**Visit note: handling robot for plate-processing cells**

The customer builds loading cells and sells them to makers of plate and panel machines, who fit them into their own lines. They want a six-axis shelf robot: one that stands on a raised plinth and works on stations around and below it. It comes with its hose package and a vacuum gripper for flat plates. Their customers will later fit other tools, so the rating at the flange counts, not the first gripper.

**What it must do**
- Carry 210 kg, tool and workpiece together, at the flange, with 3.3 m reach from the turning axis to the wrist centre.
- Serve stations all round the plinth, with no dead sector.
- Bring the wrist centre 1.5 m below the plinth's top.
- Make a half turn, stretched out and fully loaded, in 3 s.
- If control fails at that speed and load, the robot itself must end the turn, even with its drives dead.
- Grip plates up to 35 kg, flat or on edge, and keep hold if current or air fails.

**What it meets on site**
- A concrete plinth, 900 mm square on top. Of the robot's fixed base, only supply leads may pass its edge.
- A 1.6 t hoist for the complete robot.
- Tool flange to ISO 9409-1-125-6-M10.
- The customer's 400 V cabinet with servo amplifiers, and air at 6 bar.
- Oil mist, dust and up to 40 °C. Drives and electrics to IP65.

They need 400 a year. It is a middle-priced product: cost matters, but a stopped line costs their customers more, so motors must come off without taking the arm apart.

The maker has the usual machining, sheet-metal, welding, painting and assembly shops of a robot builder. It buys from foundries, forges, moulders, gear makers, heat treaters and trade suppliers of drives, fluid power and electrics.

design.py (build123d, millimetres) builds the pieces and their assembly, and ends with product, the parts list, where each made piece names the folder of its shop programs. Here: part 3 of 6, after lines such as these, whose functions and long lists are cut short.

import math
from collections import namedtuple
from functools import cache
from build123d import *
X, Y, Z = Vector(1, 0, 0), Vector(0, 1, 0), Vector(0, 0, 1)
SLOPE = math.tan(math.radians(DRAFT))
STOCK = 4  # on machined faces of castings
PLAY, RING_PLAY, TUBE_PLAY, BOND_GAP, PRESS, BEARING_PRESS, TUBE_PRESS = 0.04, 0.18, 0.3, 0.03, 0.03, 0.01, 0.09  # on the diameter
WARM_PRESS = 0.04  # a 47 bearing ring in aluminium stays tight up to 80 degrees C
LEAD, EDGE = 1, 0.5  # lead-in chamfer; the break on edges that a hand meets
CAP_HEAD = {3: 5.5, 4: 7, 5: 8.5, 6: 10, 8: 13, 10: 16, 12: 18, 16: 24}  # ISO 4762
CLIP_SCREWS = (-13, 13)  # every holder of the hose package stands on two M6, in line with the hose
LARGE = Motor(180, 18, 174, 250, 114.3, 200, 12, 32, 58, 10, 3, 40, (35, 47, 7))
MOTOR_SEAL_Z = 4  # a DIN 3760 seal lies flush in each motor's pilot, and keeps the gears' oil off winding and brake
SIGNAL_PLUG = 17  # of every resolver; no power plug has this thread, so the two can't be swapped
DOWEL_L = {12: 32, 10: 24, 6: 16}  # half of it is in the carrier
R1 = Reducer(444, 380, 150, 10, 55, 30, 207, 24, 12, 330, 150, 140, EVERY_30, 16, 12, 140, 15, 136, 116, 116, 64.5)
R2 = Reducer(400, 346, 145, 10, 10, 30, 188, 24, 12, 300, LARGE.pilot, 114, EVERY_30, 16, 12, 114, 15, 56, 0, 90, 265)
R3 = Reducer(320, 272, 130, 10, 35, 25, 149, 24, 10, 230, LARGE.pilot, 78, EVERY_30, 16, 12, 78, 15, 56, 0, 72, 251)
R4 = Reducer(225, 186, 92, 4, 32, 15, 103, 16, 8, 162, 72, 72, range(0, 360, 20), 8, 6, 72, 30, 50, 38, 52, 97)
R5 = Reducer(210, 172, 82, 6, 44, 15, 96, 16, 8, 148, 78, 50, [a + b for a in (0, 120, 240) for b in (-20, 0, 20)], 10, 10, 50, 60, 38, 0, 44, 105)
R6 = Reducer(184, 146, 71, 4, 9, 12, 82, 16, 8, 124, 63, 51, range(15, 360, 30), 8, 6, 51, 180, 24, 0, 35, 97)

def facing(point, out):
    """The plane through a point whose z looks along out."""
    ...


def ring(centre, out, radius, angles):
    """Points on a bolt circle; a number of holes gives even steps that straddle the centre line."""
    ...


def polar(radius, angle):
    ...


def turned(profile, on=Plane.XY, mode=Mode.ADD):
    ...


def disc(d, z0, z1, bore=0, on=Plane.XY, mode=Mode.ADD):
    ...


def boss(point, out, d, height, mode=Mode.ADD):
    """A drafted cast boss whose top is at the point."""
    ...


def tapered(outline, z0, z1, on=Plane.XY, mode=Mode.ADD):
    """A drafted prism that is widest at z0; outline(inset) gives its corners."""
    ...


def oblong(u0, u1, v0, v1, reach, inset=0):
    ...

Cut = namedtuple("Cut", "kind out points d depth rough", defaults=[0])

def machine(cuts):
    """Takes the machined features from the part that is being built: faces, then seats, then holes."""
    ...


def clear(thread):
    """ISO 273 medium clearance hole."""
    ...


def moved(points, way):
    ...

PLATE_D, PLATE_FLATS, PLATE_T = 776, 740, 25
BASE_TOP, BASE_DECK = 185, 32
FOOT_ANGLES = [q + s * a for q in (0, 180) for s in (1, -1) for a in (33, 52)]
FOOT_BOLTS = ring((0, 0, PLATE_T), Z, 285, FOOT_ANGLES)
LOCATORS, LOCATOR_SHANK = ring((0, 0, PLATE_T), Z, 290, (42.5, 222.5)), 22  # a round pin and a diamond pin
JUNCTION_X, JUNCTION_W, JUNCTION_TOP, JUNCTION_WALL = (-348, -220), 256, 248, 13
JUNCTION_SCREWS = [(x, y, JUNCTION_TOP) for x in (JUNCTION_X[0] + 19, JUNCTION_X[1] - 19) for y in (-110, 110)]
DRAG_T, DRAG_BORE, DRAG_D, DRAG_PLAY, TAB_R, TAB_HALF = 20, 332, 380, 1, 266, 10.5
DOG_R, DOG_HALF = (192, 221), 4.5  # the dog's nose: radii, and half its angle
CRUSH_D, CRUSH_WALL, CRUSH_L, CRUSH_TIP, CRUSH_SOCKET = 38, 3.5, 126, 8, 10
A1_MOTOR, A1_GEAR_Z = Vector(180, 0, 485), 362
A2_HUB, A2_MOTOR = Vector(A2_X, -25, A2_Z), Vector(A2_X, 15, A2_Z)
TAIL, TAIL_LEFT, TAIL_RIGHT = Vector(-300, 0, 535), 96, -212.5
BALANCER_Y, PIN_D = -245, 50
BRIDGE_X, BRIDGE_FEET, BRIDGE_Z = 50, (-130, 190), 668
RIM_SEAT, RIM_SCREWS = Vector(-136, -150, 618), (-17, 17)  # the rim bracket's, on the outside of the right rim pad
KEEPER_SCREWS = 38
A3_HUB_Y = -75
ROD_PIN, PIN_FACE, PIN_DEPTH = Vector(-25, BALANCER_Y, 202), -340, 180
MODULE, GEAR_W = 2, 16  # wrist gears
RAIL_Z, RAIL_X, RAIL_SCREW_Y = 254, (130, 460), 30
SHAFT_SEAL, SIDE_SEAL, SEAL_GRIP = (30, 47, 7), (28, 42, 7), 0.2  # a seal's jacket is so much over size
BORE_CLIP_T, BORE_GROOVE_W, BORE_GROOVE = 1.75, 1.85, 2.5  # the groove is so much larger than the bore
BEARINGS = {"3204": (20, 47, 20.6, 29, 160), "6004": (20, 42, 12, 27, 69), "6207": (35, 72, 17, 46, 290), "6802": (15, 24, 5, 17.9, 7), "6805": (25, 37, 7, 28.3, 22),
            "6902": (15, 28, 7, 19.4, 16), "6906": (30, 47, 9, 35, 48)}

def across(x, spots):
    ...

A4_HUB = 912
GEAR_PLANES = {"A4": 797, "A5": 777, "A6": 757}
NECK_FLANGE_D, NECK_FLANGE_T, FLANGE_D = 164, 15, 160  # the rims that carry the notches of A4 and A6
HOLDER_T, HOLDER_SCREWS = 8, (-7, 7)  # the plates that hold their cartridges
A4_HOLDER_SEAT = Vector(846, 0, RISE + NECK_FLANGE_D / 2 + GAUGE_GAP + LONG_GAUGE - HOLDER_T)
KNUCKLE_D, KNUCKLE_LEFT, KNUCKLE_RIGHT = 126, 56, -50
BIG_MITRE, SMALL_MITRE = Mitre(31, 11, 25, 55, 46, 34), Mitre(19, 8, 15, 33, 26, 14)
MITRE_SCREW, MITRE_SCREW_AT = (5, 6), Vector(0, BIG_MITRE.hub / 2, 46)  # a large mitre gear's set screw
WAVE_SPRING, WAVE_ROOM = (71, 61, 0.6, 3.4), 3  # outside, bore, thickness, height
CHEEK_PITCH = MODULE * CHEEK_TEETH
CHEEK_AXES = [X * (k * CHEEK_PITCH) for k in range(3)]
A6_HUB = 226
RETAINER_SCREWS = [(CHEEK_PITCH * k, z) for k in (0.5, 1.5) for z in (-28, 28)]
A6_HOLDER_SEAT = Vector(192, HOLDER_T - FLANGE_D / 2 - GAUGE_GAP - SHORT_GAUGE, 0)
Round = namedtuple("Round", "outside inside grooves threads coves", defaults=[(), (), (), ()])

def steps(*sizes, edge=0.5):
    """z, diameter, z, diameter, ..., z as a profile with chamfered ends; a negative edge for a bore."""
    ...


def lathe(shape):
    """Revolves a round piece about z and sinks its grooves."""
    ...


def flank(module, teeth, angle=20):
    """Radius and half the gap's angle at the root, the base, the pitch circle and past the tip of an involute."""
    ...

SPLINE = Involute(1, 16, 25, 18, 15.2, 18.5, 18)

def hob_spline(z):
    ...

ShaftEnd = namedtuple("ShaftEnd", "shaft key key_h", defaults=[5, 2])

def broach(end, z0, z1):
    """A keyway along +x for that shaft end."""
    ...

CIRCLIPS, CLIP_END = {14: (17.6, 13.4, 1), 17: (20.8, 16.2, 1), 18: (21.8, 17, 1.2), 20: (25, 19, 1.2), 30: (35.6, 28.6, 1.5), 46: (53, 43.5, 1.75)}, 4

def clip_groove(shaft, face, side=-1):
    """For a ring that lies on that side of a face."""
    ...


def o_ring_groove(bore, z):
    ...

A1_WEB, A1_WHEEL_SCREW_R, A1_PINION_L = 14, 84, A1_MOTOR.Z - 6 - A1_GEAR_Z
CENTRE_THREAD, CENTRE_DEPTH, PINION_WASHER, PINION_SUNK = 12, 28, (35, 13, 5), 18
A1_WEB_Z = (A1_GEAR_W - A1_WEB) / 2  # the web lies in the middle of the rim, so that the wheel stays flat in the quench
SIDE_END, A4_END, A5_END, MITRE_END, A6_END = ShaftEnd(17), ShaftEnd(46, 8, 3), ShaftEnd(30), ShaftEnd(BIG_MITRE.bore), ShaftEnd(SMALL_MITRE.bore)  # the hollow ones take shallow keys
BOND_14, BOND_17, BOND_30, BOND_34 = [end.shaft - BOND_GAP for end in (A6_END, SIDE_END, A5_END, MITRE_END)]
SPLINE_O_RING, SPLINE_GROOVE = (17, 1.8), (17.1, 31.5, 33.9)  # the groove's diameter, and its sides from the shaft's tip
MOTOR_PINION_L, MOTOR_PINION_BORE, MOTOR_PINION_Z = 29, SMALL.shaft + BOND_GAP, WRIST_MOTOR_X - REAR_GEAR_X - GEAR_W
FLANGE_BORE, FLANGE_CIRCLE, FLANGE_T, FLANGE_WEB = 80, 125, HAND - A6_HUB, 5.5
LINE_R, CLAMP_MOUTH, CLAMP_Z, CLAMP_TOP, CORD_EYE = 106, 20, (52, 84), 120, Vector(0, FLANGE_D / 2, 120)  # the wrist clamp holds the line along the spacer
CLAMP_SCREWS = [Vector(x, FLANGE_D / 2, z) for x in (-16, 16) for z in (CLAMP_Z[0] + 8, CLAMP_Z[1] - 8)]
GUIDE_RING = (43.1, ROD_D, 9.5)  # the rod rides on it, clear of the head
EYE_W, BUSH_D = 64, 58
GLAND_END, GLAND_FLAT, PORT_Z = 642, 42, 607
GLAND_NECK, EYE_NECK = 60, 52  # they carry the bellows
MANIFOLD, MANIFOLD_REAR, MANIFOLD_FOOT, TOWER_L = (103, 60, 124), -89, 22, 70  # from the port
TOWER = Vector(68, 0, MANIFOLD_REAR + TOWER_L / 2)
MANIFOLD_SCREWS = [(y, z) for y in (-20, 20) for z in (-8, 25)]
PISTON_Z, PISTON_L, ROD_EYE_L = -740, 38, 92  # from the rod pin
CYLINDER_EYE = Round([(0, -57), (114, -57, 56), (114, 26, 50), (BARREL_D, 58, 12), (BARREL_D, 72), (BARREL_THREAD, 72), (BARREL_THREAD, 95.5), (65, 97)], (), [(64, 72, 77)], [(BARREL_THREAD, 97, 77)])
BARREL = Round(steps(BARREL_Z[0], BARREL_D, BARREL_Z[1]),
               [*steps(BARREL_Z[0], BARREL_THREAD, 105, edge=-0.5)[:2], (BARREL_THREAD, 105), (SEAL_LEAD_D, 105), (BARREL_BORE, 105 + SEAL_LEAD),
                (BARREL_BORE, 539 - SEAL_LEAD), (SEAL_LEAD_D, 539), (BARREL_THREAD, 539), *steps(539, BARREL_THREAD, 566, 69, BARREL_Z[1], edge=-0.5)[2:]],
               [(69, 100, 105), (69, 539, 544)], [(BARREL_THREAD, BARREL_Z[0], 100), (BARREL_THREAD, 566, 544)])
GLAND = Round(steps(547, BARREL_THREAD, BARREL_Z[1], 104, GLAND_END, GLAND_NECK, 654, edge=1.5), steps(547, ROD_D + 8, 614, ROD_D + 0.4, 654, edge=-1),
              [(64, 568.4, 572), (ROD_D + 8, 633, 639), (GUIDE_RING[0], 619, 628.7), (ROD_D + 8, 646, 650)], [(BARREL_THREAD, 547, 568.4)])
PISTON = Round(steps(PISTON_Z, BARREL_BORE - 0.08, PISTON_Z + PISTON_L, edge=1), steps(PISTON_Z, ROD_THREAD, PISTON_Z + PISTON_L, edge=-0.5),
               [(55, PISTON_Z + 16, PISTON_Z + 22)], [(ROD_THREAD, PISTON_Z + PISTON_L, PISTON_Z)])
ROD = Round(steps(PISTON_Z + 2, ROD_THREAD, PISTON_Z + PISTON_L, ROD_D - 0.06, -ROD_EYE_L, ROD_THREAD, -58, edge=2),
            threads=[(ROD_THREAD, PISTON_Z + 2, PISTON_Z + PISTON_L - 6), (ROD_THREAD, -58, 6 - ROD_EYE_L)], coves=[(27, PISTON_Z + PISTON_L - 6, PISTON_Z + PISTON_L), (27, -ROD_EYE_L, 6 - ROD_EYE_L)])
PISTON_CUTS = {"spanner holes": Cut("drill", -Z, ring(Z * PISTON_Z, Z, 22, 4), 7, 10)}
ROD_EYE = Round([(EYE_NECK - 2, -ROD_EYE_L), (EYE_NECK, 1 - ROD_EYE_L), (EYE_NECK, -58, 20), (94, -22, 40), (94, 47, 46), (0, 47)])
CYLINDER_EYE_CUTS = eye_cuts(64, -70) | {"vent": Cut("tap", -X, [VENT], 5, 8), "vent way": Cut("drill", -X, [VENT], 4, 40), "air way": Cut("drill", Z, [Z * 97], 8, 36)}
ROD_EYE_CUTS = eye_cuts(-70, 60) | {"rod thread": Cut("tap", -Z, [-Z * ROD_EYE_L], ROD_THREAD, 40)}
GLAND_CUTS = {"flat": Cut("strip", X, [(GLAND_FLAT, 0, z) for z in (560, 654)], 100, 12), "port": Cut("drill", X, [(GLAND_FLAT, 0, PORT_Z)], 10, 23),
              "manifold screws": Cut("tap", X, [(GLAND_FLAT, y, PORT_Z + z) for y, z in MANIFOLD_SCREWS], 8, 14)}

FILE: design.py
MANIFOLD_CUTS = {
    "step": Cut("strip", Y, [(x, -MANIFOLD[1] / 2 - 0.5, MANIFOLD_REAR + TOWER_L + 45) for x in (MANIFOLD_FOOT, 140)], 90, MANIFOLD[1] + 1),
    "gauge port": Cut("tap", Y, [(34, MANIFOLD[1] / 2, TOWER.Z)], 12, 12, 1.5), "gauge way": Cut("drill", Y, [(34, MANIFOLD[1] / 2, TOWER.Z)], 6, 28),
    "filler port": Cut("tap", -Y, [(34, -MANIFOLD[1] / 2, TOWER.Z)], 12, 12, 1.5), "filler way": Cut("drill", -Y, [(34, -MANIFOLD[1] / 2, TOWER.Z)], 6, 28),
    "counterbores": Cut("spot", X, across(40, MANIFOLD_SCREWS), 14, 27), "screw holes": Cut("drill", X, across(13, MANIFOLD_SCREWS), clear(8), 14),
    "top port": Cut("tap", X, [(MANIFOLD[0], 0, TOWER.Z)], 22, 16), "upright way": Cut("drill", X, [(MANIFOLD[0], 0, TOWER.Z)], 12, 90),
    "O-ring seat": Cut("spot", -X, [(0, 0, 0)], 18, 1.6), "riser": Cut("drill", -X, [(0, 0, 0)], 8, 10),
    "front port": Cut("tap", Z, [TOWER + Z * TOWER_L / 2], 22, 16), "cross way": Cut("drill", Z, [TOWER + Z * TOWER_L / 2], 10, 54),
    "rear port": Cut("tap", -Z, [TOWER - Z * TOWER_L / 2], 22, 16), "bursting disc port": Cut("tap", -Z, [(11, 0, MANIFOLD_REAR)], 12, 12, 1.5),
    "long way": Cut("drill", -Z, [(11, 0, MANIFOLD_REAR)], 10, 6 - MANIFOLD_REAR)}
TAIL_PIN_L = TAIL_LEFT - BALANCER_Y + EYE_W / 2 + 0.5
TAIL_PIN = Round(steps(-TAIL_PIN_L - 8, 64, -TAIL_PIN_L, PIN_D - PLAY, 0, edge=1))
FORK_PIN = Round(steps(1 - PIN_DEPTH, PIN_D - PLAY, 0, edge=1))
PIN_CUTS = {"keeper screw": Cut("tap", Z, [(0, 0, 0)], 8, 18)}


def make_cylinder_eye():
    with BuildPart() as part:
        lathe(CYLINDER_EYE)
        machine(CYLINDER_EYE_CUTS)
    return part.part


def make_barrel():
    with BuildPart() as part:
        lathe(BARREL)
    return part.part


def make_cylinder_head():
    with BuildPart() as part:
        lathe(GLAND)
        machine(GLAND_CUTS)
    return part.part


def make_piston():
    with BuildPart() as part:
        lathe(PISTON)
        machine(PISTON_CUTS)
    return part.part


def make_piston_rod():
    with BuildPart() as part:
        lathe(ROD)
    return part.part


def make_rod_eye():
    with BuildPart() as part:
        lathe(ROD_EYE)
        machine(ROD_EYE_CUTS)
    return part.part


def make_manifold():
    with BuildPart() as part:
        with Locations(Z * MANIFOLD_REAR):
            Box(*MANIFOLD, align=(Align.MIN, Align.CENTER, Align.MIN))
        machine(MANIFOLD_CUTS)
    return part.part


def make_tail_pin():
    with BuildPart() as part:
        lathe(TAIL_PIN)
        machine(PIN_CUTS)
    return part.part


def make_fork_pin():
    with BuildPart() as part:
        lathe(FORK_PIN)
        machine(PIN_CUTS)
    return part.part


# ---------------------------------------------------------------- converter box, about the middle of its underside
BOX_W, BOX_H, BOX_WALL, BOX_FLOOR, BOARD_Z = 166, 92, 6, 8, 20
BOARD, BOARD_HOLES = (116, 116, 1.6), [(x, y) for x in (-52, 52) for y in (-52, 52)]
BOARD_PLUGS = [(30, 26), (42, 22), (30, 0), (42, -4), (30, -26), (42, -30), (12, 41)]
LID_SCREWS = [(x, y) for x in (-72, 72) for y in (-72, 72)]
BOX_OUT = Vector(1, 0, SLOPE).normalized()
BOX_SOCKETS = [Vector(BOX_W / 2 - (z + 3) * SLOPE, y, z) for y, z in ((24, 70), (12, 46), (0, 70), (-12, 46), (-24, 70), (-36, 46), (36, 46))]
BOX_CUTS = {"underside": Cut("strip", -Z, [X * -96, X * 96], 192, STOCK), "rim": Cut("strip", Z, [(-96, 0, BOX_H), (96, 0, BOX_H)], 192, STOCK),
            "board seats": Cut("spot", Z, [(x, y, BOARD_Z + 3) for x, y in BOARD_HOLES], 16, 3), "board screws": Cut("tap", Z, [(x, y, BOARD_Z) for x, y in BOARD_HOLES], 3, 8),
            "lid screws": Cut("tap", Z, [(x, y, BOX_H) for x, y in LID_SCREWS], 4, 10), "foot screws": Cut("drill", Z, [(0, y, BOX_FLOOR) for y in (-40, 40)], clear(6), BOX_FLOOR + 1),
            "sockets": Cut("tap", BOX_OUT, BOX_SOCKETS, 16, 14, 1.5)}


def box_casting():
    def room(inset):
        a, b = BOX_W / 2 - BOX_WALL - 3 - inset, BOX_W / 2 - 24 - inset
        return [(u * s, v * s, 4) for s in (1, -1) for u, v in ((a, -b), (a, b), (b, a), (-b, a))]

    with BuildPart() as part:
        tapered(lambda inset: oblong(-BOX_W / 2, BOX_W / 2, -BOX_W / 2, BOX_W / 2, 6, inset), -3, BOX_H + 3)
        tapered(room, BOX_H + 3, BOX_FLOOR, mode=Mode.SUBTRACT)
        for x, y in BOARD_HOLES:
            boss((x, y, BOARD_Z + 3), Z, 10, 16)
    return part.part


def make_converter_box():
    with BuildPart() as part:
        add(box_casting())
        machine(BOX_CUTS)
    return part.part


def make_converter_board():
    with BuildPart() as part:
        with BuildSketch():
            Rectangle(*BOARD[:2])
            with Locations(*BOARD_HOLES):
                Circle(1.6, mode=Mode.SUBTRACT)
        extrude(amount=BOARD[2])
    return part.part


# ---------------------------------------------------------------- hose retractor; z is the arm's x
RETRACTOR_Z, HOSE_D, LOWER_HOSE_D = 350, 70, 48
SPRING_TUBE, FRONT_TUBE, TUBE_WALL = (100, -4, 584), (78, 593, 1064), 3  # diameter, from, to
SADDLES, SEAT_L, SPRING_END, HOSE_TIP = (45, 530), 30, 588, 660
SPRING_SEAT = SPRING_TUBE[1] + SEAT_L  # at rest the seat lies on the rear ring
SPRING = (5, 84, 34, 760)  # wire, outside, active coils, free length
GUIDE_D, GUIDE_GRIP, GUIDE_SCREWS = 25, 22, (-8, 46)
GUIDE_BAR = Round(steps(-410, GUIDE_D, 70, edge=2))
REAR_RING = Round(steps(-18, 126, 10, edge=2), steps(-18, 76, SPRING_TUBE[1], SPRING_TUBE[0] + TUBE_PLAY, 10, edge=-1))
MIDDLE_RING = Round([(108, 564), (108, 570), *steps(570, 126, 606, edge=2), (86, 606), (86, 612)],  # a neck for each weld
                    steps(564, SPRING_TUBE[0] + TUBE_PLAY, SPRING_TUBE[2], SPRING[1] + 0.6, SPRING_END, 72, FRONT_TUBE[1], FRONT_TUBE[0] + TUBE_PLAY, 612, edge=-0.5))
# The front ring is a trumpet, over which the gripper's line leaves to any side on a radius of three diameters
THROAT_Z, OUTLET, THROAT_D, FLARE_R = 1040, 1088, 20, 40
FRONT_RING = Round([*steps(THROAT_Z, FRONT_TUBE[0] - 2 * TUBE_WALL - TUBE_PLAY, FRONT_TUBE[2], 108, OUTLET, edge=1)[:-2], (108, OUTLET, 3), (101, OUTLET)],
                   [(THROAT_D + 4, THROAT_Z), (THROAT_D, THROAT_Z + 2), (THROAT_D, OUTLET, FLARE_R), (101, OUTLET)])
RING_WAYS = [Vector(polar(1, a)) for a in (60, 180, 300)]  # of the screws in both rings
REAR_RING_CUTS = {f"set screw {k}": Cut("tap", out, [out * 64 + Z * 3], 6, 18) for k, out in enumerate(RING_WAYS, 1)}
FRONT_TUBE_CUTS, FRONT_RING_CUTS = [{f"screw {k}": Cut(kind, out, [out * FRONT_TUBE[0] / 2 + Z * (THROAT_Z + 12)], d, depth) for k, out in enumerate(RING_WAYS, 1)}
                                    for kind, d, depth in (("drill", clear(5), TUBE_WALL + 1), ("tap", 5, 18))]
GUIDE_CUTS = {"screw seats": Cut("spot", -Y, [(0, -GUIDE_D / 2 - 1, z) for z in GUIDE_SCREWS], 14, GUIDE_D - GUIDE_GRIP + 1),
              "screw holes": Cut("drill", -Y, [(0, GUIDE_D / 2 - GUIDE_GRIP, z) for z in GUIDE_SCREWS], clear(8), GUIDE_GRIP + 1)}


def make_spring_tube():
    with BuildPart() as part:
        disc(*SPRING_TUBE, SPRING_TUBE[0] - 2 * TUBE_WALL)
    return part.part


def make_front_tube():
    with BuildPart() as part:
        disc(*FRONT_TUBE, FRONT_TUBE[0] - 2 * TUBE_WALL)
        machine(FRONT_TUBE_CUTS)
    return part.part


def make_rear_ring():
    with BuildPart() as part:
        lathe(REAR_RING)
        machine(REAR_RING_CUTS)
    return part.part


def make_middle_ring():
    with BuildPart() as part:
        lathe(MIDDLE_RING)
    return part.part


def make_front_ring():
    with BuildPart() as part:
        lathe(FRONT_RING)
        machine(FRONT_RING_CUTS)
    return part.part


def make_retractor_spring():
    with BuildPart() as part:
        disc(SPRING[1], 0, SPRING_END - SPRING_SEAT, SPRING[1] - 2 * SPRING[0])
    return part.part


def make_guide_bar():
    with BuildPart() as part:
        lathe(GUIDE_BAR)
        machine(GUIDE_CUTS)
    return part.part


# ---------------------------------------------------------------- plates and brackets
# In the flat: outline (u, v, corner radius), holes (u, v, diameter), tapped (u, v, thread), slots (u, from v, to v, width), bends (u, angle).
Sheet = namedtuple("Sheet", "t outline holes tapped slots bends", defaults=[(), (), ()])
BEND_R, BEND_K = 1.5, 0.43  # inside radius in thicknesses; neutral fibre


def blank(u0, u1, v0, v1, r):
    return [(u0, v0, r), (u1, v0, r), (u1, v1, r), (u0, v1, r)]


def allowance(t, angle):
    return math.radians(abs(angle)) * (BEND_R + BEND_K) * t


def leg(sheet, k):
    """Where the flat lies after its first k bends."""
    place = Location()
    for u, angle in sheet.bends[:k]:
        length, centre = allowance(sheet.t, angle), (1 + BEND_R) * sheet.t if angle > 0 else -BEND_R * sheet.t
        place *= Pos(u - length / 2, 0, centre) * Rot(0, -angle, 0) * Pos(-u - length / 2, 0, -centre)
    return place


def fold(sheet):
    """Extrudes a flat blank with its holes, and folds it leg by leg."""
    with BuildSketch(mode=Mode.PRIVATE) as flat:
        Polygon(*[p[:2] for p in sheet.outline], align=None)
        for u, v, r in sheet.outline:
            fillet(flat.vertices().sort_by_distance((u, v))[0], r)
        for u, v, d in (*sheet.holes, *sheet.tapped):
            with Locations((u, v)):
                Circle(d / 2, mode=Mode.SUBTRACT)
        for u, v0, v1, width in sheet.slots:
            with Locations((u, (v0 + v1) / 2)):
                SlotCenterToCenter(v1 - v0, width, rotation=90, mode=Mode.SUBTRACT)
    plate = Solid.extrude(flat.sketch.face(), Z * sheet.t)
    edges = [-1000, *(u + s * allowance(sheet.t, angle) / 2 for u, angle in sheet.bends for s in (-1, 1)), 1000]
    for k, (u0, u1) in enumerate(zip(edges[::2], edges[1::2])):
        straight = (plate & Solid.make_box(u1 - u0, 2000, 100, Plane((u0, -1000, -50)))).solid()
        add(leg(sheet, k) * straight)
        for _, angle in sheet.bends[k:k + 1]:
            hinge = Axis((u1, 0, (1 + BEND_R) * sheet.t if angle > 0 else -BEND_R * sheet.t), Y * -angle)
            add(leg(sheet, k) * Solid.revolve(straight.faces().sort_by(Axis.X)[-1], abs(angle), hinge))


JUNCTION_LID = Sheet(2, blank(JUNCTION_X[0] + 8, JUNCTION_X[1] - 8, 8 - JUNCTION_W / 2, JUNCTION_W / 2 - 8, 10), [(x, y, clear(6)) for x, y, _ in JUNCTION_SCREWS])
BOX_LID = Sheet(3, blank(-79.5, 79.5, -79.5, 79.5, 6), [(x, y, clear(4)) for x, y in LID_SCREWS])
# Closed-cell EPDM foam, squeezed by a third until the lid sits on a spacer at each screw. It pushes back with 230 N, which lifts the middle of a side by 0.1
GASKET_FITTED, LID_SPACER_D = 2, 8
BOX_GASKET = Sheet(3, BOX_LID.outline, [(0, 0, 140), *[(x, y, LID_SPACER_D) for x, y in LID_SCREWS]])
KEEPER = Sheet(5, [(-50, -14, 10), (0, -28, 30), (50, -14, 10), (50, 14, 10), (0, 28, 30), (-50, 14, 10)], [(u, 0, clear(8)) for u in (-KEEPER_SCREWS, 0, KEEPER_SCREWS)])
RETAINER = Sheet(2, blank(-36, 2 * CHEEK_PITCH + 36, -36, 36, 35), [*[(p.X, 0, 38) for p in CHEEK_AXES], *[(x, z, clear(4)) for x, z in RETAINER_SCREWS]])
BRIDGE = Sheet(5, (), (), bends=[(32, 45), (82, -45), (266, -45), (316, 45)])
BRIDGE_END = BRIDGE_FEET[1] - BRIDGE_FEET[0] - leg(BRIDGE, 4).position.X
BRIDGE = BRIDGE._replace(outline=blank(-14, BRIDGE_END + 14, -22, 22, 6), holes=[(u, 0, clear(8)) for u in (0, BRIDGE_END)])

STAY_CLIP, STAY_CLAMP, LOOP_CLAMP = 168, 256, 230
HOSE_STAY = Sheet(8, blank(-24, STAY_CLAMP + 36, -34, 34, 8), [(0, v, clear(8)) for v in (-16, 16)], [(u, v, 6) for u in (STAY_CLIP, STAY_CLAMP) for v in CLIP_SCREWS], bends=[(29, 90)])
CLAMP_STAY_HOLE = 134
CLAMP_STAY = Sheet(8, blank(-16, CLAMP_STAY_HOLE + 26, -30, 30, 8), HOSE_STAY.holes, [(CLAMP_STAY_HOLE + u, 0, 6) for u in CLIP_SCREWS], bends=[(86, 110)])
# The rim bracket's shelf falls outward under the hose, and runs to a point toward the converter box
RIM_BEND, RIM_CLAMP, RIM_CLAMP_TURN, RIM_CLAMP_SCREWS = (47, 110), (82, 10), 15, (-35, 35)
RIM_BRACKET = Sheet(5, [(-14, -38, 5), (108, -38, 6), (108, 46, 6), (62, 102, 5), (32, 102, 5), (-14, 36, 5)], [(0, v, clear(8)) for v in RIM_SCREWS],
                    [(RIM_CLAMP[0] + u, RIM_CLAMP[1] + v, 6) for u, v in (polar(s, RIM_CLAMP_TURN + 90) for s in RIM_CLAMP_SCREWS)], bends=[RIM_BEND])
RAIL_SIDE, RAIL_BEND, RAIL_BAR, RAIL_EDGE, LOOP_SCREWS = 90, 112, 132, 158, (24, 60)
RAIL = Sheet(8, [(-70, -24, 8), (RAIL_EDGE, -24, 8), (RAIL_EDGE, 66, 8), (RAIL_SIDE, 66, 8), (RAIL_SIDE, 570, 8), (-70, 570, 8)],
             [(s * RAIL_SCREW_Y, x, clear(8)) for x in RAIL_X for s in (-1, 1)] + [(u, -4, clear(8)) for u in LOOP_SCREWS],
             [*[(0, x + v, 6) for x in SADDLES for v in CLIP_SCREWS], *[(RAIL_BAR, x, 8) for x in GUIDE_SCREWS]],
             [(u, *ends, width) for u, width in ((56, 26), (-50, 20)) for ends in ((80, 205), (285, 500))], [(RAIL_BEND, -90)])
LOOP_STAY = Sheet(8, blank(8, LOOP_CLAMP + 34, -24, 24, 6), (), [*[(u, 0, 8) for u in LOOP_SCREWS], *[(LOOP_CLAMP, v, 6) for v in CLIP_SCREWS]], bends=[(175, -90)])
VALVE, VALVE_AT, VALVE_SCREWS = (64, 86, 35), (-54, 4), [(-54, v) for v in (-22, 30)]
GUARD = Sheet(5, [(-86, -50, 6), (36, -50, 8), (216, -148, 6), (266, -148, 6), (266, 180, 6), (48, 180, 6), (48, 50, 8), (-86, 50, 6)],
              [(0, v, clear(8)) for v in (-30, 30)], [(u, v, 5) for u, v in VALVE_SCREWS], bends=[(20, 90), (234, -90)])
A4_HOLDER, A6_HOLDER = [Sheet(HOLDER_T, [(-10, -16, 5), (reach + 11, -10, 8), (reach + 11, 10, 8), (-10, 16, 5)], [(0, v, clear(5)) for v in HOLDER_SCREWS], [(reach, 0, 8)])
                        for reach in (A4_HUB + NECK_FLANGE_T / 2 - A4_HOLDER_SEAT.X, A6_HUB + FLANGE_T / 2 - A6_HOLDER_SEAT.X)]
# The floor's anchors, DIN 7984 M20 on washers, lie in the plate's free rim, one outside each foot bolt, where a torque wrench reaches them under a flush cap.
# Each takes 24 kN when A2 brakes at full reach, which bends the plate with 115 MPa
ANCHORS, ANCHOR_SEAT, ANCHOR_SUNK = ring(Z * PLATE_T, Z, 340, FOOT_ANGLES), 40, 16
LEAD_R, LEAD_CLIPS, LEAD_CLIP_REACH = 364, (222, 258), 13  # the data cable is clipped along the plate's rim
PLATE_CUTS = {"foot bolts": Cut("tap", Z, FOOT_BOLTS, 24, PLATE_T + 6), "locators": Cut("ream", Z, LOCATORS, 20, PLATE_T + 1),
              "anchor seats": Cut("pocket", Z, ANCHORS, ANCHOR_SEAT, ANCHOR_SUNK), "anchor holes": Cut("drill", Z, moved(ANCHORS, Z * -ANCHOR_SUNK), clear(20), PLATE_T - ANCHOR_SUNK + 1),
              "clip screws": Cut("tap", Z, ring(Z * PLATE_T, Z, LEAD_R - LEAD_CLIP_REACH, LEAD_CLIPS), 6, 14)}


def make_junction_lid():
    with BuildPart() as part:
        fold(JUNCTION_LID)
    return part.part


def make_converter_lid():
    with BuildPart() as part:
        fold(BOX_LID)
    return part.part


def make_converter_gasket():
    with BuildPart() as part:
        fold(BOX_GASKET)
    return part.part


def make_keeper():
    with BuildPart() as part:
        fold(KEEPER)
    return part.part


def make_retainer():
    with BuildPart() as part:
        fold(RETAINER)
    return part.part


def make_cable_bridge():
    with BuildPart() as part:
        fold(BRIDGE)
    return part.part


def make_hose_stay():
    with BuildPart() as part:
        fold(HOSE_STAY)
    return part.part


def make_clamp_stay():
    with BuildPart() as part:
        fold(CLAMP_STAY)
    return part.part


def make_rim_bracket():
    with BuildPart() as part:
        fold(RIM_BRACKET)
    return part.part


def make_a4_gauge_holder():
    with BuildPart() as part:
        fold(A4_HOLDER)
    return part.part


def make_a6_gauge_holder():
    with BuildPart() as part:
        fold(A6_HOLDER)
    return part.part


def make_rail():
    with BuildPart() as part:
        fold(RAIL)
    return part.part


def make_loop_stay():
    with BuildPart() as part:
        fold(LOOP_STAY)
    return part.part


def make_guard():
    with BuildPart() as part:
        fold(GUARD)
    return part.part


def make_floor_plate():
    with BuildPart() as part:
        with BuildSketch():
            Circle(PLATE_D / 2)
            Rectangle(PLATE_D + 10, PLATE_FLATS, mode=Mode.INTERSECT)
        extrude(amount=PLATE_T)
        chamfer(part.faces().sort_by(Axis.Z)[-1].edges(), LEAD)
        machine(PLATE_CUTS)
    return part.part


def make_drag_ring():
    with BuildPart() as part:
        with BuildSketch():
            Polygon((0, 0), polar(2 * TAB_R, -TAB_HALF), polar(2 * TAB_R, TAB_HALF), align=None)
            Circle(TAB_R, mode=Mode.INTERSECT)
            Circle(DRAG_D / 2)
            Circle(DRAG_BORE / 2, mode=Mode.SUBTRACT)
        extrude(amount=DRAG_T)
    return part.part


# The dog lies under the A1 pin ring's flange, and z runs down from there. Its nose pushes the tab with 150 kN: three hardened dowels take that in shear (255 kN),
# and four of the ring's screws the tipping (29 kN on the last, which is tightened to 60)
DOG_FOOT_HALF, DOG_FOOT_T, DOG_L, DOG_GRIP = 27, 44, 64, 25
DOWEL_M6 = 0.015  # over size; each dowel lies captive between two blind holes
DOG_SCREWS, DOG_DOWELS = [[k * 360 / R1.ring_n for k in places] for places in ((-1.5, -0.5, 0.5, 1.5), (-1, 0, 1))]
DOG_CUTS = {**{f"{side} flank": Cut("strip", Z, [Vector(r, s * 50, DOG_FOOT_T).rotate(Axis.Z, s * DOG_HALF) for r in (140, 250)], 100, DOG_L - DOG_FOOT_T) for side, s in (("left", 1), ("right", -1))},
            "counterbores": Cut("spot", Z, ring(Z * DOG_FOOT_T, Z, R1.ring_r, DOG_SCREWS), CAP_HEAD[R1.ring_m] + 1, DOG_FOOT_T - DOG_GRIP),
            "screw holes": Cut("drill", Z, ring(Z * DOG_GRIP, Z, R1.ring_r, DOG_SCREWS), clear(R1.ring_m), DOG_GRIP + 1),
            "dowel holes": Cut("ream", -Z, ring((0, 0, 0), Z, R1.ring_r, DOG_DOWELS), R1.dowel, DOWEL_L[R1.dowel] / 2)}


def make_stop_dog():
    with BuildPart() as part:
        with BuildSketch():
            Polygon((0, 0), polar(2 * DOG_R[1], -DOG_FOOT_HALF), polar(2 * DOG_R[1], DOG_FOOT_HALF), align=None)
            Circle(DOG_R[1], mode=Mode.INTERSECT)
            Circle(DOG_R[0], mode=Mode.SUBTRACT)
        extrude(amount=DOG_L)
        machine(DOG_CUTS)
    return part.part


CRUSH_BORE, CRUSH_COLLAR, CRUSH_CAP = CRUSH_D - 2 * CRUSH_WALL, (44, 4), 12
CRUSH_TUBE = Round([*steps(-CRUSH_SOCKET, CRUSH_D + WARM_PRESS, 0, *CRUSH_COLLAR, CRUSH_D, CRUSH_L)[:-2], (CRUSH_D, CRUSH_L - 5), (CRUSH_TIP, CRUSH_L), (0, CRUSH_L)],
                   [(CRUSH_BORE, -CRUSH_SOCKET), (CRUSH_BORE, CRUSH_L - CRUSH_CAP), (0, CRUSH_L - CRUSH_CAP)])


def make_crush_tube():
    with BuildPart() as part:
        lathe(CRUSH_TUBE)
    return part.part


# ---------------------------------------------------------------- bought: servomotors; the flange's face is z = 0, the shaft points to -z
def sockets(motor):
    """Thread and place of the power and the resolver socket, on the motor's +x side."""
    return [(d, Vector(motor.body / 2 + 8, s * (motor.plug / 2 + 5.5), motor.length * 0.58 + 17 * (1 - s))) for d, s in ((motor.plug, 1), (SIGNAL_PLUG, -1))]


def make_motor_housing(motor):
    f, b, length = motor.flange, motor.body, motor.length
    with BuildPart() as part:
        with BuildSketch():
            RectangleRounded(f, f, 26 if f > 150 else 10)
            with PolarLocations(motor.circle / 2, 4, 45):
                Circle(clear(motor.screw) / 2, mode=Mode.SUBTRACT)
        extrude(amount=motor.flange_t)
        for z0, z1, size in ((0.03, 0.5, b), (0.5, 0.51, b - 3), (0.51, 0.84, b), (0.84, 1, b * 0.8)):
            with BuildSketch(Plane.XY.offset(z0 * length)) as outline:
                RegularPolygon(size / 2, 8, major_radius=False, rotation=22.5)
                fillet(outline.vertices(), b / 8)
            extrude(amount=(z1 - z0) * length)
        chamfer(part.faces().sort_by(Axis.Z)[-1].edges(), b / 30)
        with Locations((b / 2 - 6, 0, length * 0.58 + 17)):
            Box(28, 2 * motor.plug + 18, motor.plug + 43)
        for d, socket in sockets(motor):
            disc(d, 0, 10, on=facing(socket, X))
        disc(motor.pilot - PLAY, -3, 0)
        turned([(0, -3), (motor.shaft + 4, -3), (motor.shaft + 4, 6), (b * 0.5, 6), (b * 0.5, 22), (b * 0.9, 22), (b * 0.9, length * 0.58), (b * 0.5, length * 0.58),
                (b * 0.5, length * 0.58 + 16), (b * 0.78, length * 0.58 + 16), (b * 0.78, length * 0.82), (b * 0.66, length * 0.82), (b * 0.66, length - 6), (0, length - 6)], mode=Mode.SUBTRACT)
        _, seat, width = motor.seal
        disc(seat, MOTOR_SEAL_Z - width, MOTOR_SEAL_Z, mode=Mode.SUBTRACT)
    return part.part


def make_motor_cover_screw(motor):
    """The head of one of the four screws of the resolver's cover."""
    with BuildPart() as part:
        turned([(0, 0), (motor.body / 15, 0), (motor.body / 15, 3, 1), (0, 3)])
        with BuildSketch(Plane.XY.offset(3)):
            RegularPolygon(motor.body / 60, 6)
        extrude(amount=-2, mode=Mode.SUBTRACT)
    return part.part


def make_rating_plate():
    with BuildPart() as part:
        with BuildSketch():
            RectangleRounded(60, 44, 3)
        extrude(amount=0.8)
    return part.part


def make_motor_stator(motor):
    b, end = motor.body, motor.length * 0.58
    with BuildPart() as part:
        disc(b * 0.9, 38, end - 16, b * 0.56)
        disc(b * 0.8, 25, end - 3, b * 0.6)
    return part.part


def feather(end, z, length, play=PLAY):
    """A bought shaft's own key, on +x."""
    with BuildSketch(Plane.YZ, mode=Mode.PRIVATE) as key:
        with Locations((0, z)):
            SlotOverall(length, end.key - play, rotation=90)
    extrude(key.sketch, end.shaft / 2 + end.key_h, X)


def make_motor_rotor(motor):
    with BuildPart() as part:
        lathe(Round(steps(-motor.shaft_l, motor.shaft, -3, motor.shaft + 3, 38, motor.body * 0.56 - 2, motor.length * 0.58 - 16, motor.shaft + 3, motor.length - 10)))
        if motor.key:
            feather(motor, -motor.shaft_l / 2 - 2, motor.shaft_l - 10, play=0)
            disc(CENTRE_THREAD, -motor.shaft_l, CENTRE_DEPTH - motor.shaft_l, mode=Mode.SUBTRACT)
        else:
            groove, near, far = SPLINE_GROOVE
            disc(motor.shaft + 1, near - motor.shaft_l, far - motor.shaft_l, groove, mode=Mode.SUBTRACT)
            disc(motor.shaft + 1, -motor.shaft_l, SPLINE.length - motor.shaft_l, SPLINE.tip, mode=Mode.SUBTRACT)
            groove, *sides = clip_groove(SPLINE.tip, MOTOR_PINION_Z)
            disc(motor.shaft + 1, *sides, groove, mode=Mode.SUBTRACT)
            hob_spline(-motor.shaft_l)
    return part.part


def make_motor_bearing(motor):
    with BuildPart() as part:
        disc(motor.body * 0.5, 0, 16, motor.shaft + 3 + PLAY)
    return part.part


def make_motor_brake(motor):
    start = motor.length * 0.58 + 18
    with BuildPart() as part:
        lathe(Round(steps(start, motor.body * 0.78, start + 24, motor.body * 0.6, start + 30, motor.body * 0.74, start + 36), steps(start, motor.shaft + 4, start + 36, edge=-0.5)))
    return part.part


def make_motor_resolver(motor):
    with BuildPart() as part:
        disc(motor.shaft + 30, motor.length - 30, motor.length - 6, motor.shaft + 4)
    return part.part


PLUGS = {17: (19, 50), 23: (23, 56), 40: (32, 74)}  # by thread: height of the cable's axis, and length


def make_plug(d):
    """An angled motor plug; the cable leaves along +x."""
    height, length = PLUGS[d]
    with BuildPart() as part:
        turned([(d, 0), (d + 4, 0), (d + 4, 14), (d + 2, 14), (d + 2, height + d / 2 + 1.5, d / 3), (0, height + d / 2 + 1.5), (0, 11), (d, 11)])
        turned([(0, 0), (d - 3, 0), (d - 3, length - 18), (d + 1, length - 18), (d + 1, length - 6), (d * 0.7, length), (0, length)], facing(Z * height, X))
    return part.part


# ---------------------------------------------------------------- bought: cycloidal reducers
RING_PINS = 30
MAIN_BEARINGS, DISCS = (0.28, 0.63), (0.39, 0.51)  # where they start, in lengths of the reducer
PILOT_WALL, PILOT_L = 6.5, 5  # of a carrier
END_CAP_D, END_CAP_WALL = R6.pilot - 2 * PILOT_WALL, 2


def o_ring_seat(r):
    """On the spigot that goes into the housing."""
    return r.flange_z - 12 if r is R5 else r.flange_z + r.flange_t + 12


def make_pin_ring(r):
    bore = r.hub + 10
    with BuildPart() as part:
        lathe(Round(steps(r.gap, r.body - RING_PLAY, r.length), [(bore, r.gap), (bore, r.length)], [o_ring_groove(r.body, o_ring_seat(r))]))
        disc(r.flange, r.flange_z, r.flange_z + r.flange_t, bore)
        with Locations(Z * (r.length * 0.5)), PolarLocations(bore / 2, RING_PINS, 6):
            Cylinder(r.hub / 60, r.length * 0.22)
        if r in (R2, R5):  # a spider steadies the input's far end
            with BuildSketch(Plane.XY.offset(r.length * 0.975)):
                Circle(r.shaft / 2 + 8)
                with PolarLocations(bore / 4, 3, 100):
                    Rectangle(bore / 2 + 2, 14)
                Circle(r.shaft / 2 + 0.05, mode=Mode.SUBTRACT)
            extrude(amount=r.length * 0.025)
        with Locations(Z * (r.flange_z + r.flange_t / 2)), PolarLocations(r.ring_r, r.ring_n, 180 / r.ring_n):
            Cylinder(clear(r.ring_m) / 2, r.flange_t, mode=Mode.SUBTRACT)
        if r is R1:  # it is ordered with reamed holes for the stop dog's dowels
            for p in ring(Z * r.flange_z, Z, r.ring_r, [180 + a for a in DOG_DOWELS]):
                disc(r.dowel, 0, DOWEL_L[r.dowel] / 2 + 1, on=Plane(p), mode=Mode.SUBTRACT)
    return part.part


def posts(r, grow=0):
    """The sketch of the carrier's three posts."""
    with BuildSketch(mode=Mode.PRIVATE) as sketch:
        for turn in (0, 120, 240):
            SlotArc(Edge.make_circle(r.crank_r * 1.1, start_angle=turn - 20, end_angle=turn + 20), r.hub * 0.14 + grow)
    return sketch.sketch


def make_carrier(r):
    with BuildPart() as part:
        disc(r.pilot - PLAY, -PILOT_L, 0, r.pilot - 2 * PILOT_WALL)
        disc(r.hub, 0, r.length * 0.28)
        disc(r.hub - 14, r.length * 0.28, r.length * 0.38)
        extrude(posts(r), r.length * 0.7, Z)
        disc(r.hub - 14, r.length * 0.63, r.length * 0.85)
        disc(r.shaft + 0.1, -PILOT_L, r.length, mode=Mode.SUBTRACT)
        for p in ring((0, 0, 0), Z, r.crank_r, 3):
            disc(r.hub * 0.14, r.length * 0.3, r.length, on=Plane(p), mode=Mode.SUBTRACT)
        for p in ring((0, 0, 0), Z, r.hub_r, r.hub_angles):
            if r is R5:
                turned([(0, 0), (11, 0), (11, A5_HUB_GRIP), (16.6, A5_HUB_GRIP), (16.6, r.length), (0, r.length)], Plane(p), Mode.SUBTRACT)
            else:
                disc(r.hub_m, 0, 2.2 * r.hub_m, on=Plane(p), mode=Mode.SUBTRACT)
        disc(r.dowel, 0, DOWEL_L[r.dowel] / 2 + 1, on=Plane((*polar(r.dowel_r, r.dowel_angle), 0)), mode=Mode.SUBTRACT)
    return part.part


A5_HUB_GRIP = 56


def make_cycloid_disc(r):
    lobes = 2 * (RING_PINS - 1)
    with BuildPart() as part:
        with BuildSketch():
            with BuildLine():
                Spline(*[polar(r.hub / 2 + 3.8 - r.hub / 60 * (1 + k % 2), k * 360 / lobes) for k in range(lobes)], periodic=True)
            make_face()
            Circle(r.shaft / 2 + 2, mode=Mode.SUBTRACT)
            add(posts(r, 3), mode=Mode.SUBTRACT)
            with PolarLocations(r.crank_r, 3, 60):
                Circle(r.hub * 0.09, mode=Mode.SUBTRACT)
        extrude(amount=r.length * 0.11)
    return part.part


def planet_d(r):
    return min(2 * r.crank_r - r.shaft, r.hub - 2 * r.crank_r, r.crank_r * 1.1) - 1


def make_crank(r):
    """A crankshaft with its planet."""
    with BuildPart() as part:
        disc(r.hub * 0.14, r.length * 0.3, r.length * 0.87)
        disc(r.hub * 0.18, r.length * DISCS[0], r.length * 0.62)
        disc(planet_d(r), r.length * 0.87, r.length * 0.97)
    return part.part


def make_main_bearing(r):
    with BuildPart() as part:
        disc(r.hub + 10 - PLAY, 0, r.length * 0.1, r.hub - 14)
    return part.part


def make_main_seal(r):
    return make_lip_seal(r.hub, r.hub + 10, 8)


def keyed_stub(end, shoulder, face):
    """The seat of a gear that lies between a shoulder and a circlip."""
    lathe(Round([(end.shaft - BOND_GAP, z) for z in (shoulder, face + CLIP_END)], grooves=[clip_groove(end.shaft, face, 1)]))
    feather(end, (shoulder + face) / 2, face - shoulder - 3)


def make_reducer_input(r):
    """The input shaft with its sun gear, and what it is driven by: a keyed socket, a stub or a flange."""
    with BuildPart() as part:
        disc(r.shaft, 0, r.length)
        disc(r.shaft + 3, r.length * 0.38 + 0.1, r.length * 0.63 - 0.1)
        disc(2 * r.crank_r - planet_d(r) - 0.6, r.length * 0.87, r.length * 0.97)
        if r is R1:
            seat = A1_GEAR_Z + A1_WEB_Z - BASE_TOP
            disc(r.shaft, r.length, r.length + 6)
            disc(190, r.length + 6, seat)
            disc(140 - PLAY, r.length + 6, seat + 10)
            for p in ring(Z * seat, Z, A1_WHEEL_SCREW_R, 8):
                disc(8, -18, 0, on=Plane(p), mode=Mode.SUBTRACT)
        elif r in (R2, R3):
            mouth = 7 + (A2_HUB.Y - A2_MOTOR.Y if r is R2 else A3_HUB_Y)
            disc(r.shaft - 2, mouth, 0)
            disc(LARGE.shaft + PLAY, mouth, mouth + LARGE.shaft_l, mode=Mode.SUBTRACT)
            broach(LARGE, mouth, mouth + LARGE.shaft_l)
        elif r is R4:
            keyed_stub(A4_END, r.length, A4_HUB - GEAR_PLANES["A4"] - CLIP_END)
        elif r is R5:
            disc(r.shaft, BIG_MITRE.back - KNUCKLE_LEFT, 0)
            disc(BOND_34, -29, 0)
            feather(MITRE_END, -15, 20)
        else:
            shoulder = A6_HUB - 2 * CHEEK_PITCH - SMALL_MITRE.back
            disc(r.shaft, r.length, shoulder)
            keyed_stub(A6_END, shoulder, shoulder + SMALL_MITRE.back - SMALL_MITRE.toe)
        if r.bore:
            disc(r.bore, -10, 300, mode=Mode.SUBTRACT)
    return part.part


# ---------------------------------------------------------------- bought: standard parts
def make_cap_screw(d, length):
    """ISO 4762."""
    with BuildPart() as part:
        turned([(0, -length), (d * 0.9, -length), (d, d * 0.05 - length), (d, 0), (CAP_HEAD[d], 0), (CAP_HEAD[d], d * 0.9), (CAP_HEAD[d] * 0.88, d), (0, d)])
        with BuildSketch(Plane.XY.offset(d)):
            RegularPolygon(d * 0.41, 6, major_radius=False)
        extrude(amount=-d * 0.55, mode=Mode.SUBTRACT)
    return part.part


def make_foot_bolt():
    """ISO 4017 M24 x 55."""
    with BuildPart() as part:
        with BuildSketch():
            RegularPolygon(18, 6, major_radius=False)
        extrude(amount=15)
        turned([(0, 0), (36, 0), (42, 2.3), (42, 12.7), (36, 15), (0, 15)], mode=Mode.INTERSECT)
        turned([(0, -55), (22.8, -55), (24, -54.4), (24, 0), (0, 0)])
    return part.part


def make_dowel(d, length):
    with BuildPart() as part:
        lathe(Round(steps(0, d, length, edge=d / 10)))
    return part.part


def make_diamond_pin(d, length, shank, over):
    """A round shank, over size by over, and an e8 head that is relieved along x: only its two lands bear, so it takes up an error in the distance to its mate."""
    head, land = d - 0.05, d / 4
    with BuildPart() as part:
        lathe(Round(steps(0, d + over, shank, head, length, edge=d / 10)))
        with BuildSketch(Plane.XY.offset(shank)):
            Polygon((land / 2, -head / 2), (d, -head / 2), (d, head / 2), (land / 2, head / 2), (0.4 * d, 0), align=None)
            mirror(about=Plane.YZ)
        extrude(amount=length - shank, mode=Mode.SUBTRACT)
    return part.part


def make_key(length, end):
    """DIN 6885 A, where it lies in a shaft along z."""
    with BuildPart() as part:
        with BuildSketch(Plane.YZ.offset(end.shaft / 2 + end.key_h)):
            SlotOverall(length, end.key, rotation=90)
        extrude(amount=-end.key)
    return part.part


def make_set_screw(d, length):
    """ISO 4026."""
    with BuildPart() as part:
        turned([(0, -length), (0.8 * d, -length), (d, d / 10 - length), (d, 0), (0, 0)])
        with BuildSketch():
            RegularPolygon(d / 4, 6, major_radius=False)
        extrude(amount=-0.4 * length, mode=Mode.SUBTRACT)
    return part.part


def make_earth_nut():
    """ISO 4032 M8."""
    with BuildPart() as part:
        with BuildSketch():
            RegularPolygon(6.5, 6, major_radius=False)
        extrude(amount=6.8)
        turned([(8, 0), (12.8, 0), (15.2, 0.8), (15.2, 6), (12.8, 6.8), (8, 6.8)], mode=Mode.INTERSECT)
    return part.part


LUG_T, LUG_MOUTH = 1.5, Vector(24, 0, 5)


def make_earth_lug():
    """DIN 46234 8-16; the wire leaves along +x."""
    with BuildPart() as part:
        with BuildSketch():
            Circle(8)
            Rectangle(18, 8, align=(Align.MIN, Align.CENTER))
            Circle(4.2, mode=Mode.SUBTRACT)
        extrude(amount=LUG_T)
        disc(9, -11, 0, on=facing(LUG_MOUTH, X))
    return part.part


def make_grommet(hole, bore, length):
    with BuildPart() as part:
        turned([(bore, -length), (hole - 1, -length), (hole + 0.4, 2 - length), (hole + 0.4, 0), (hole + 8, 0), (hole + 8, 3, 1), (bore, 3, 2)])
    return part.part


def make_arm_grommet():
    """The cast wall lies between its flange and its barb."""
    with BuildPart() as part:
        turned([(HARNESS_D, -44), (50, -44), (56, -37.2), (53.6, -37.2), (53.6, 0), (60, 0), (60, 3, 1), (HARNESS_D, 3, 2)])
    return part.part


def make_plain_ring(outside, bore, width):
    with BuildPart() as part:
        disc(outside, 0, width, bore)
    return part.part


def make_bearing_ring(size, inner):
    bore, outside, width, between, _ = BEARINGS[size]
    with BuildPart() as part:
        disc(between, 0, width, bore) if inner else disc(outside, 0, width, between + 0.1)
        for row in {"3204": (0.28, 0.72)}.get(size, (0.5,)):
            ball = min(3.5, width / 4) + (0 if inner else 0.05)
            d, z0, z1 = min(between + 3, outside - 4.5) + 2 * ball, width * row - ball, width * row + ball
            turned([(between - 1, z0), (d, z0, ball - 0.5), (d, z1, ball - 0.5), (between - 1, z1)], mode=Mode.ADD if inner else Mode.SUBTRACT)
    return part.part


def make_guide_ring():
    outside, bore, width = GUIDE_RING
    with BuildPart() as part:
        disc(outside, 0, width, bore)
        Box(outside, 3, width, align=(Align.MIN, Align.CENTER, Align.MIN), mode=Mode.SUBTRACT)
    return part.part


def make_circlip(shaft):
    """DIN 471; it lies under the face z = 0."""
    outside, groove, thickness = CIRCLIPS[shaft]
    with BuildPart() as part:
        with BuildSketch():
            Circle(outside / 2)
            with Locations(*[(outside / 2 - 0.7, y) for y in (-3.4, 3.4)]):
                Circle(2.3)
                Circle(1, mode=Mode.SUBTRACT)
            Circle(groove / 2, mode=Mode.SUBTRACT)
            Rectangle(outside, 2.6, align=(Align.MIN, Align.CENTER), mode=Mode.SUBTRACT)
        extrude(amount=-thickness)
    return part.part


def make_bore_clip(bore):
    """DIN 472, as it sits in its groove."""
    with BuildPart() as part:
        with BuildSketch():
            Circle((bore + BORE_GROOVE) / 2)
            Circle(bore / 2 - 2.8, mode=Mode.SUBTRACT)
            with Locations(*[polar(bore / 2 - 2.6, a) for a in (-20, 20)]):
                Circle(2.6)
                Circle(1.25, mode=Mode.SUBTRACT)
            Rectangle(bore, 9, align=(Align.MIN, Align.CENTER), mode=Mode.SUBTRACT)
        extrude(amount=BORE_CLIP_T)
    return part.part


def make_wave_spring():
    """A bearing preload washer with four waves, about z = 0."""
    outside, bore, t, height = WAVE_SPRING
    wave = lambda d, z: Edge.make_spline([Vector(*polar(d / 2, a), z + (height - t) / 2 * polar(1, 4 * a)[0]) for a in range(0, 360, 15)], periodic=True, parameters=range(25))
    rims = [wave(bore, -t / 2), wave(outside, -t / 2), wave(outside, t / 2), wave(bore, t / 2)]
    with BuildPart() as part:
        add(Solid(Shell([Face.make_surface_from_curves(rims[k - 1], rim) for k, rim in enumerate(rims)])))
    return part.part


def make_lip_seal(shaft, bore, width, grip=0):
    outside = bore + grip
    with BuildPart() as part:
        turned([(shaft, 0), (outside, 0), (outside, width), (outside - 3, width), (outside - 3, 2), (shaft + 3, 2), (shaft + 3, width - 1), (shaft, width - 1)])
    return part.part


def make_end_cap():
    """It shuts the A6 oil room behind the tool flange's bore; its rim stands on the carrier's face"""
    with BuildPart() as part:
        lathe(Round(steps(0, END_CAP_D + SEAL_GRIP, PILOT_L)))
        disc(END_CAP_D - 2 * END_CAP_WALL, 0, PILOT_L - END_CAP_WALL, mode=Mode.SUBTRACT)
    return part.part


def make_o_ring(bore, cord):
    with BuildPart() as part:
        Torus((bore + cord) / 2, cord / 2)
    return part.part


def make_mitre(m):
    """A straight mitre gear; its cone's apex is the origin, and a gap lies on +x."""
    cone = MODULE * m.teeth / math.sqrt(2)
    toe, lean = 1 - m.face / cone, math.sqrt(0.5)
    spot = lambda height, f=1: (2 * (cone + height) * lean * f, (cone - height) * lean * f)
    heel_root, toe_root = spot(-1.8 * MODULE), (spot(-1.6 * MODULE, toe)[0], m.toe)
    back_cone = Plane((0, 0, cone / lean), (lean, 0, -lean), (lean, 0, lean))
    outline = back_cone * Wire.make_polygon([polar(r, s * (half + 0.03)) for s in (-1, 1) for r, half in flank(MODULE, m.teeth / lean)[::-s]])
    gap = Solid.make_loft([outline.transform_geometry(Matrix([[f, 0, 0, 0], [0, f, 0, 0], [0, 0, f, 0]])) for f in (toe - 0.05, 1.05)], ruled=True)
    with BuildPart() as part:
        turned([(m.bore, m.toe), toe_root, spot(MODULE, toe), spot(MODULE), heel_root, (m.hub, heel_root[1]), (m.hub, m.back), (m.bore, m.back)])
        broach(ShaftEnd(m.bore), 0, m.back)
        if m is BIG_MITRE:
            disc(MITRE_SCREW[0], -m.hub / 2, 1, on=facing(MITRE_SCREW_AT, Y), mode=Mode.SUBTRACT)
        add([Rot(0, 0, k * 360 / m.teeth) * gap for k in range(m.teeth)], clean=False, mode=Mode.SUBTRACT)
    return part.part


GAS_VALVE_Z, GAS_THREAD = 164, 16


def make_gas_cap():
    with BuildPart() as part:
        with BuildSketch():
            RegularPolygon(11, 6, major_radius=False)
        extrude(amount=5)
        turned([(0, 5), (20, 5), (20, 13, 3), (0, 13)])
        disc(GAS_THREAD, 0, 10, mode=Mode.SUBTRACT)
    return part.part


def make_accumulator():
    with BuildPart() as part:
        with Locations(Z * 97):
            Sphere(62)
        turned([(0, -13), (22, -13), (22, 0), (34, 0), (34, 45), (0, 45)])
        with BuildSketch(Plane.XY.offset(2)):
            RegularPolygon(20.5, 6, major_radius=False)
        extrude(amount=16)
        disc(126, 94, 100)
        disc(30, 150, GAS_VALVE_Z)
        disc(GAS_THREAD, GAS_VALVE_Z, GAS_VALVE_Z + 9)
        with Locations(Z * 97):
            Sphere(56, mode=Mode.SUBTRACT)
        disc(10, -13, 60, mode=Mode.SUBTRACT)
    return part.part


def make_fitting(thread, depth, head, height, edge):
    """A round head on a threaded stud: plug, cap or buffer."""
    with BuildPart() as part:
        turned([(0, -depth), (thread - 1, -depth), (thread, 0.5 - depth), (thread, 0), (head, 0), (head, height, edge), (0, height)])
    return part.part


def make_anchor_cap():
    skirt = ANCHOR_SEAT + 0.3
    with BuildPart() as part:
        turned([(0, 0), (skirt, 0), (skirt, -9), (skirt - 1, -10), (skirt - 3, -10), (skirt - 3, -1.5), (0, -1.5)])
    return part.part


def make_oil_plug():
    """DIN 908 M18 x 1.5."""
    with BuildPart() as part:
        add(make_fitting(18, 11, 23, 4, 0.5))
        with BuildSketch(Plane.XY.offset(4)):
            RegularPolygon(4, 6, major_radius=False)
        extrude(amount=-7, mode=Mode.SUBTRACT)
    return part.part


def make_taper_plug():
    """DIN 906 M12 x 1.5."""
    with BuildPart() as part:
        lathe(Round(steps(-8, 12, 0)))
        with BuildSketch():
            RegularPolygon(3, 6, major_radius=False)
        extrude(amount=-4, mode=Mode.SUBTRACT)
    return part.part


def make_cartridge(reach):
    """With its cap off, the mastering probe is screwed on and pushes the sprung pin out of the tip."""
    with BuildPart() as part:
        turned([(0, -reach), (4, 1.5 - reach), (4, 4 - reach), (6.4, 4 - reach), (6.4, -17), (8, -16), (8, 0.5), (12, 0.5), (12, 13, 2), (0, 13)])
        with BuildSketch(Plane.XY.offset(0.5)):
            RegularPolygon(6.5, 6, major_radius=False)
        extrude(amount=4)
    return part.part


def make_gauge():
    with BuildPart() as part:
        turned([(0, -10), (12, -10), (12, 0), (18, 0), (18, 24), (54, 24), (54, 46, 2), (48, 46), (48, 44), (0, 44)])
    return part.part


# 36 folds, 970 long when pulled flat: they span 102 with the rod in and 494 with it out, and lie solid at 58. A band clip holds a cuff on the head and one on the rod eye.
BELLOWS_D, BELLOWS_BORE, BELLOWS_WALL, FOLDS = 68, 43, 0.8, 36
CUFF_L, CUFF_WALL, BAND_W = 12, 2, 9


def make_bellows():
    start, end = GLAND_END + CUFF_L, (ROD_PIVOT - TAIL_PIVOT).length - ROD_EYE_L
    pitch, wall = (end - start) / FOLDS, BELLOWS_WALL
    with BuildPart() as part:
        disc(BELLOWS_D, start, end, BELLOWS_BORE)
        with BuildSketch(Plane.XZ) as folds:
            with Locations((BELLOWS_D / 2, (start + end) / 2)), GridLocations(0, pitch, 1, FOLDS):
                Rectangle(BELLOWS_D - BELLOWS_BORE - 2 * wall, pitch / 2 - wall)
            with Locations((BELLOWS_BORE / 2, (start + end) / 2)), GridLocations(0, pitch, 1, FOLDS - 1):
                Rectangle(BELLOWS_D - BELLOWS_BORE - 2 * wall, pitch / 2 - wall)
        revolve(folds.sketch, Axis.Z, mode=Mode.SUBTRACT)
        disc(GLAND_NECK + 2 * CUFF_WALL, GLAND_END, start, GLAND_NECK - 0.4)
    return part.part


def make_band_clip(d):
    """DIN 3017, with its worm on +x."""
    with BuildPart() as part:
        disc(d + 1.4, -BAND_W / 2, BAND_W / 2, d)
        disc(BAND_W - 1, -10, 10, on=facing(X * (d / 2 + 4.2), Y))
    return part.part


GRIPPER_LINE_D = 16  # two ejector and two blow-off tubes, the vacuum switches' leads and a steel strain cord of 2 in one sheath
ELBOW_H, ELBOW_L, CORD_MOUTH = LINE_R - FLANGE_D / 2, 33, Vector(0, 22, 3)


def make_gland():
    """An M25 elbow; the line comes in along y."""
    side = facing(Z * ELBOW_H, Y)
    with BuildPart() as part:
        turned([(0, -8), (25, -8), (25, 5), (27, 5), (27, ELBOW_H + 14, 8), (0, ELBOW_H + 14)])
        with BuildSketch():
            RegularPolygon(14.5, 6, major_radius=False)
        extrude(amount=5)
        turned([(0, 0), (24, 0), (24, 16), (30, 16), (30, ELBOW_L - 4), (24, ELBOW_L), (0, ELBOW_L)], side)
        disc(GRIPPER_LINE_D + 3, -8, ELBOW_H + 9, mode=Mode.SUBTRACT)
        disc(GRIPPER_LINE_D, 0, ELBOW_L, on=side, mode=Mode.SUBTRACT)
    return part.part


def make_wrist_clamp(shell):
    line, (z0, z1) = Plane(Y * LINE_R), CLAMP_Z
    with BuildPart() as part:
        with BuildSketch(Plane.XY.offset(z0)):
            Rectangle(44, CLAMP_TOP, align=(Align.CENTER, Align.MIN))
            Circle(FLANGE_D / 2, mode=Mode.SUBTRACT)
        extrude(amount=z1 - z0)
        turned([(0, CLAMP_MOUTH), (50, CLAMP_MOUTH, 1.5), (50, CLAMP_MOUTH + 4), (26, z0), (0, z0)], line)
        turned([(0, CLAMP_MOUTH), (46, CLAMP_MOUTH), (GRIPPER_LINE_D, CLAMP_MOUTH + 13, FLARE_R), (GRIPPER_LINE_D, z1), (0, z1)], line, Mode.SUBTRACT)
        for screw in CLAMP_SCREWS:
            disc(clear(5), -5, CLAMP_TOP, on=facing(screw, Y), mode=Mode.SUBTRACT)
        split(bisect_by=facing(Y * LINE_R, Y), keep=shell)
    return part.part
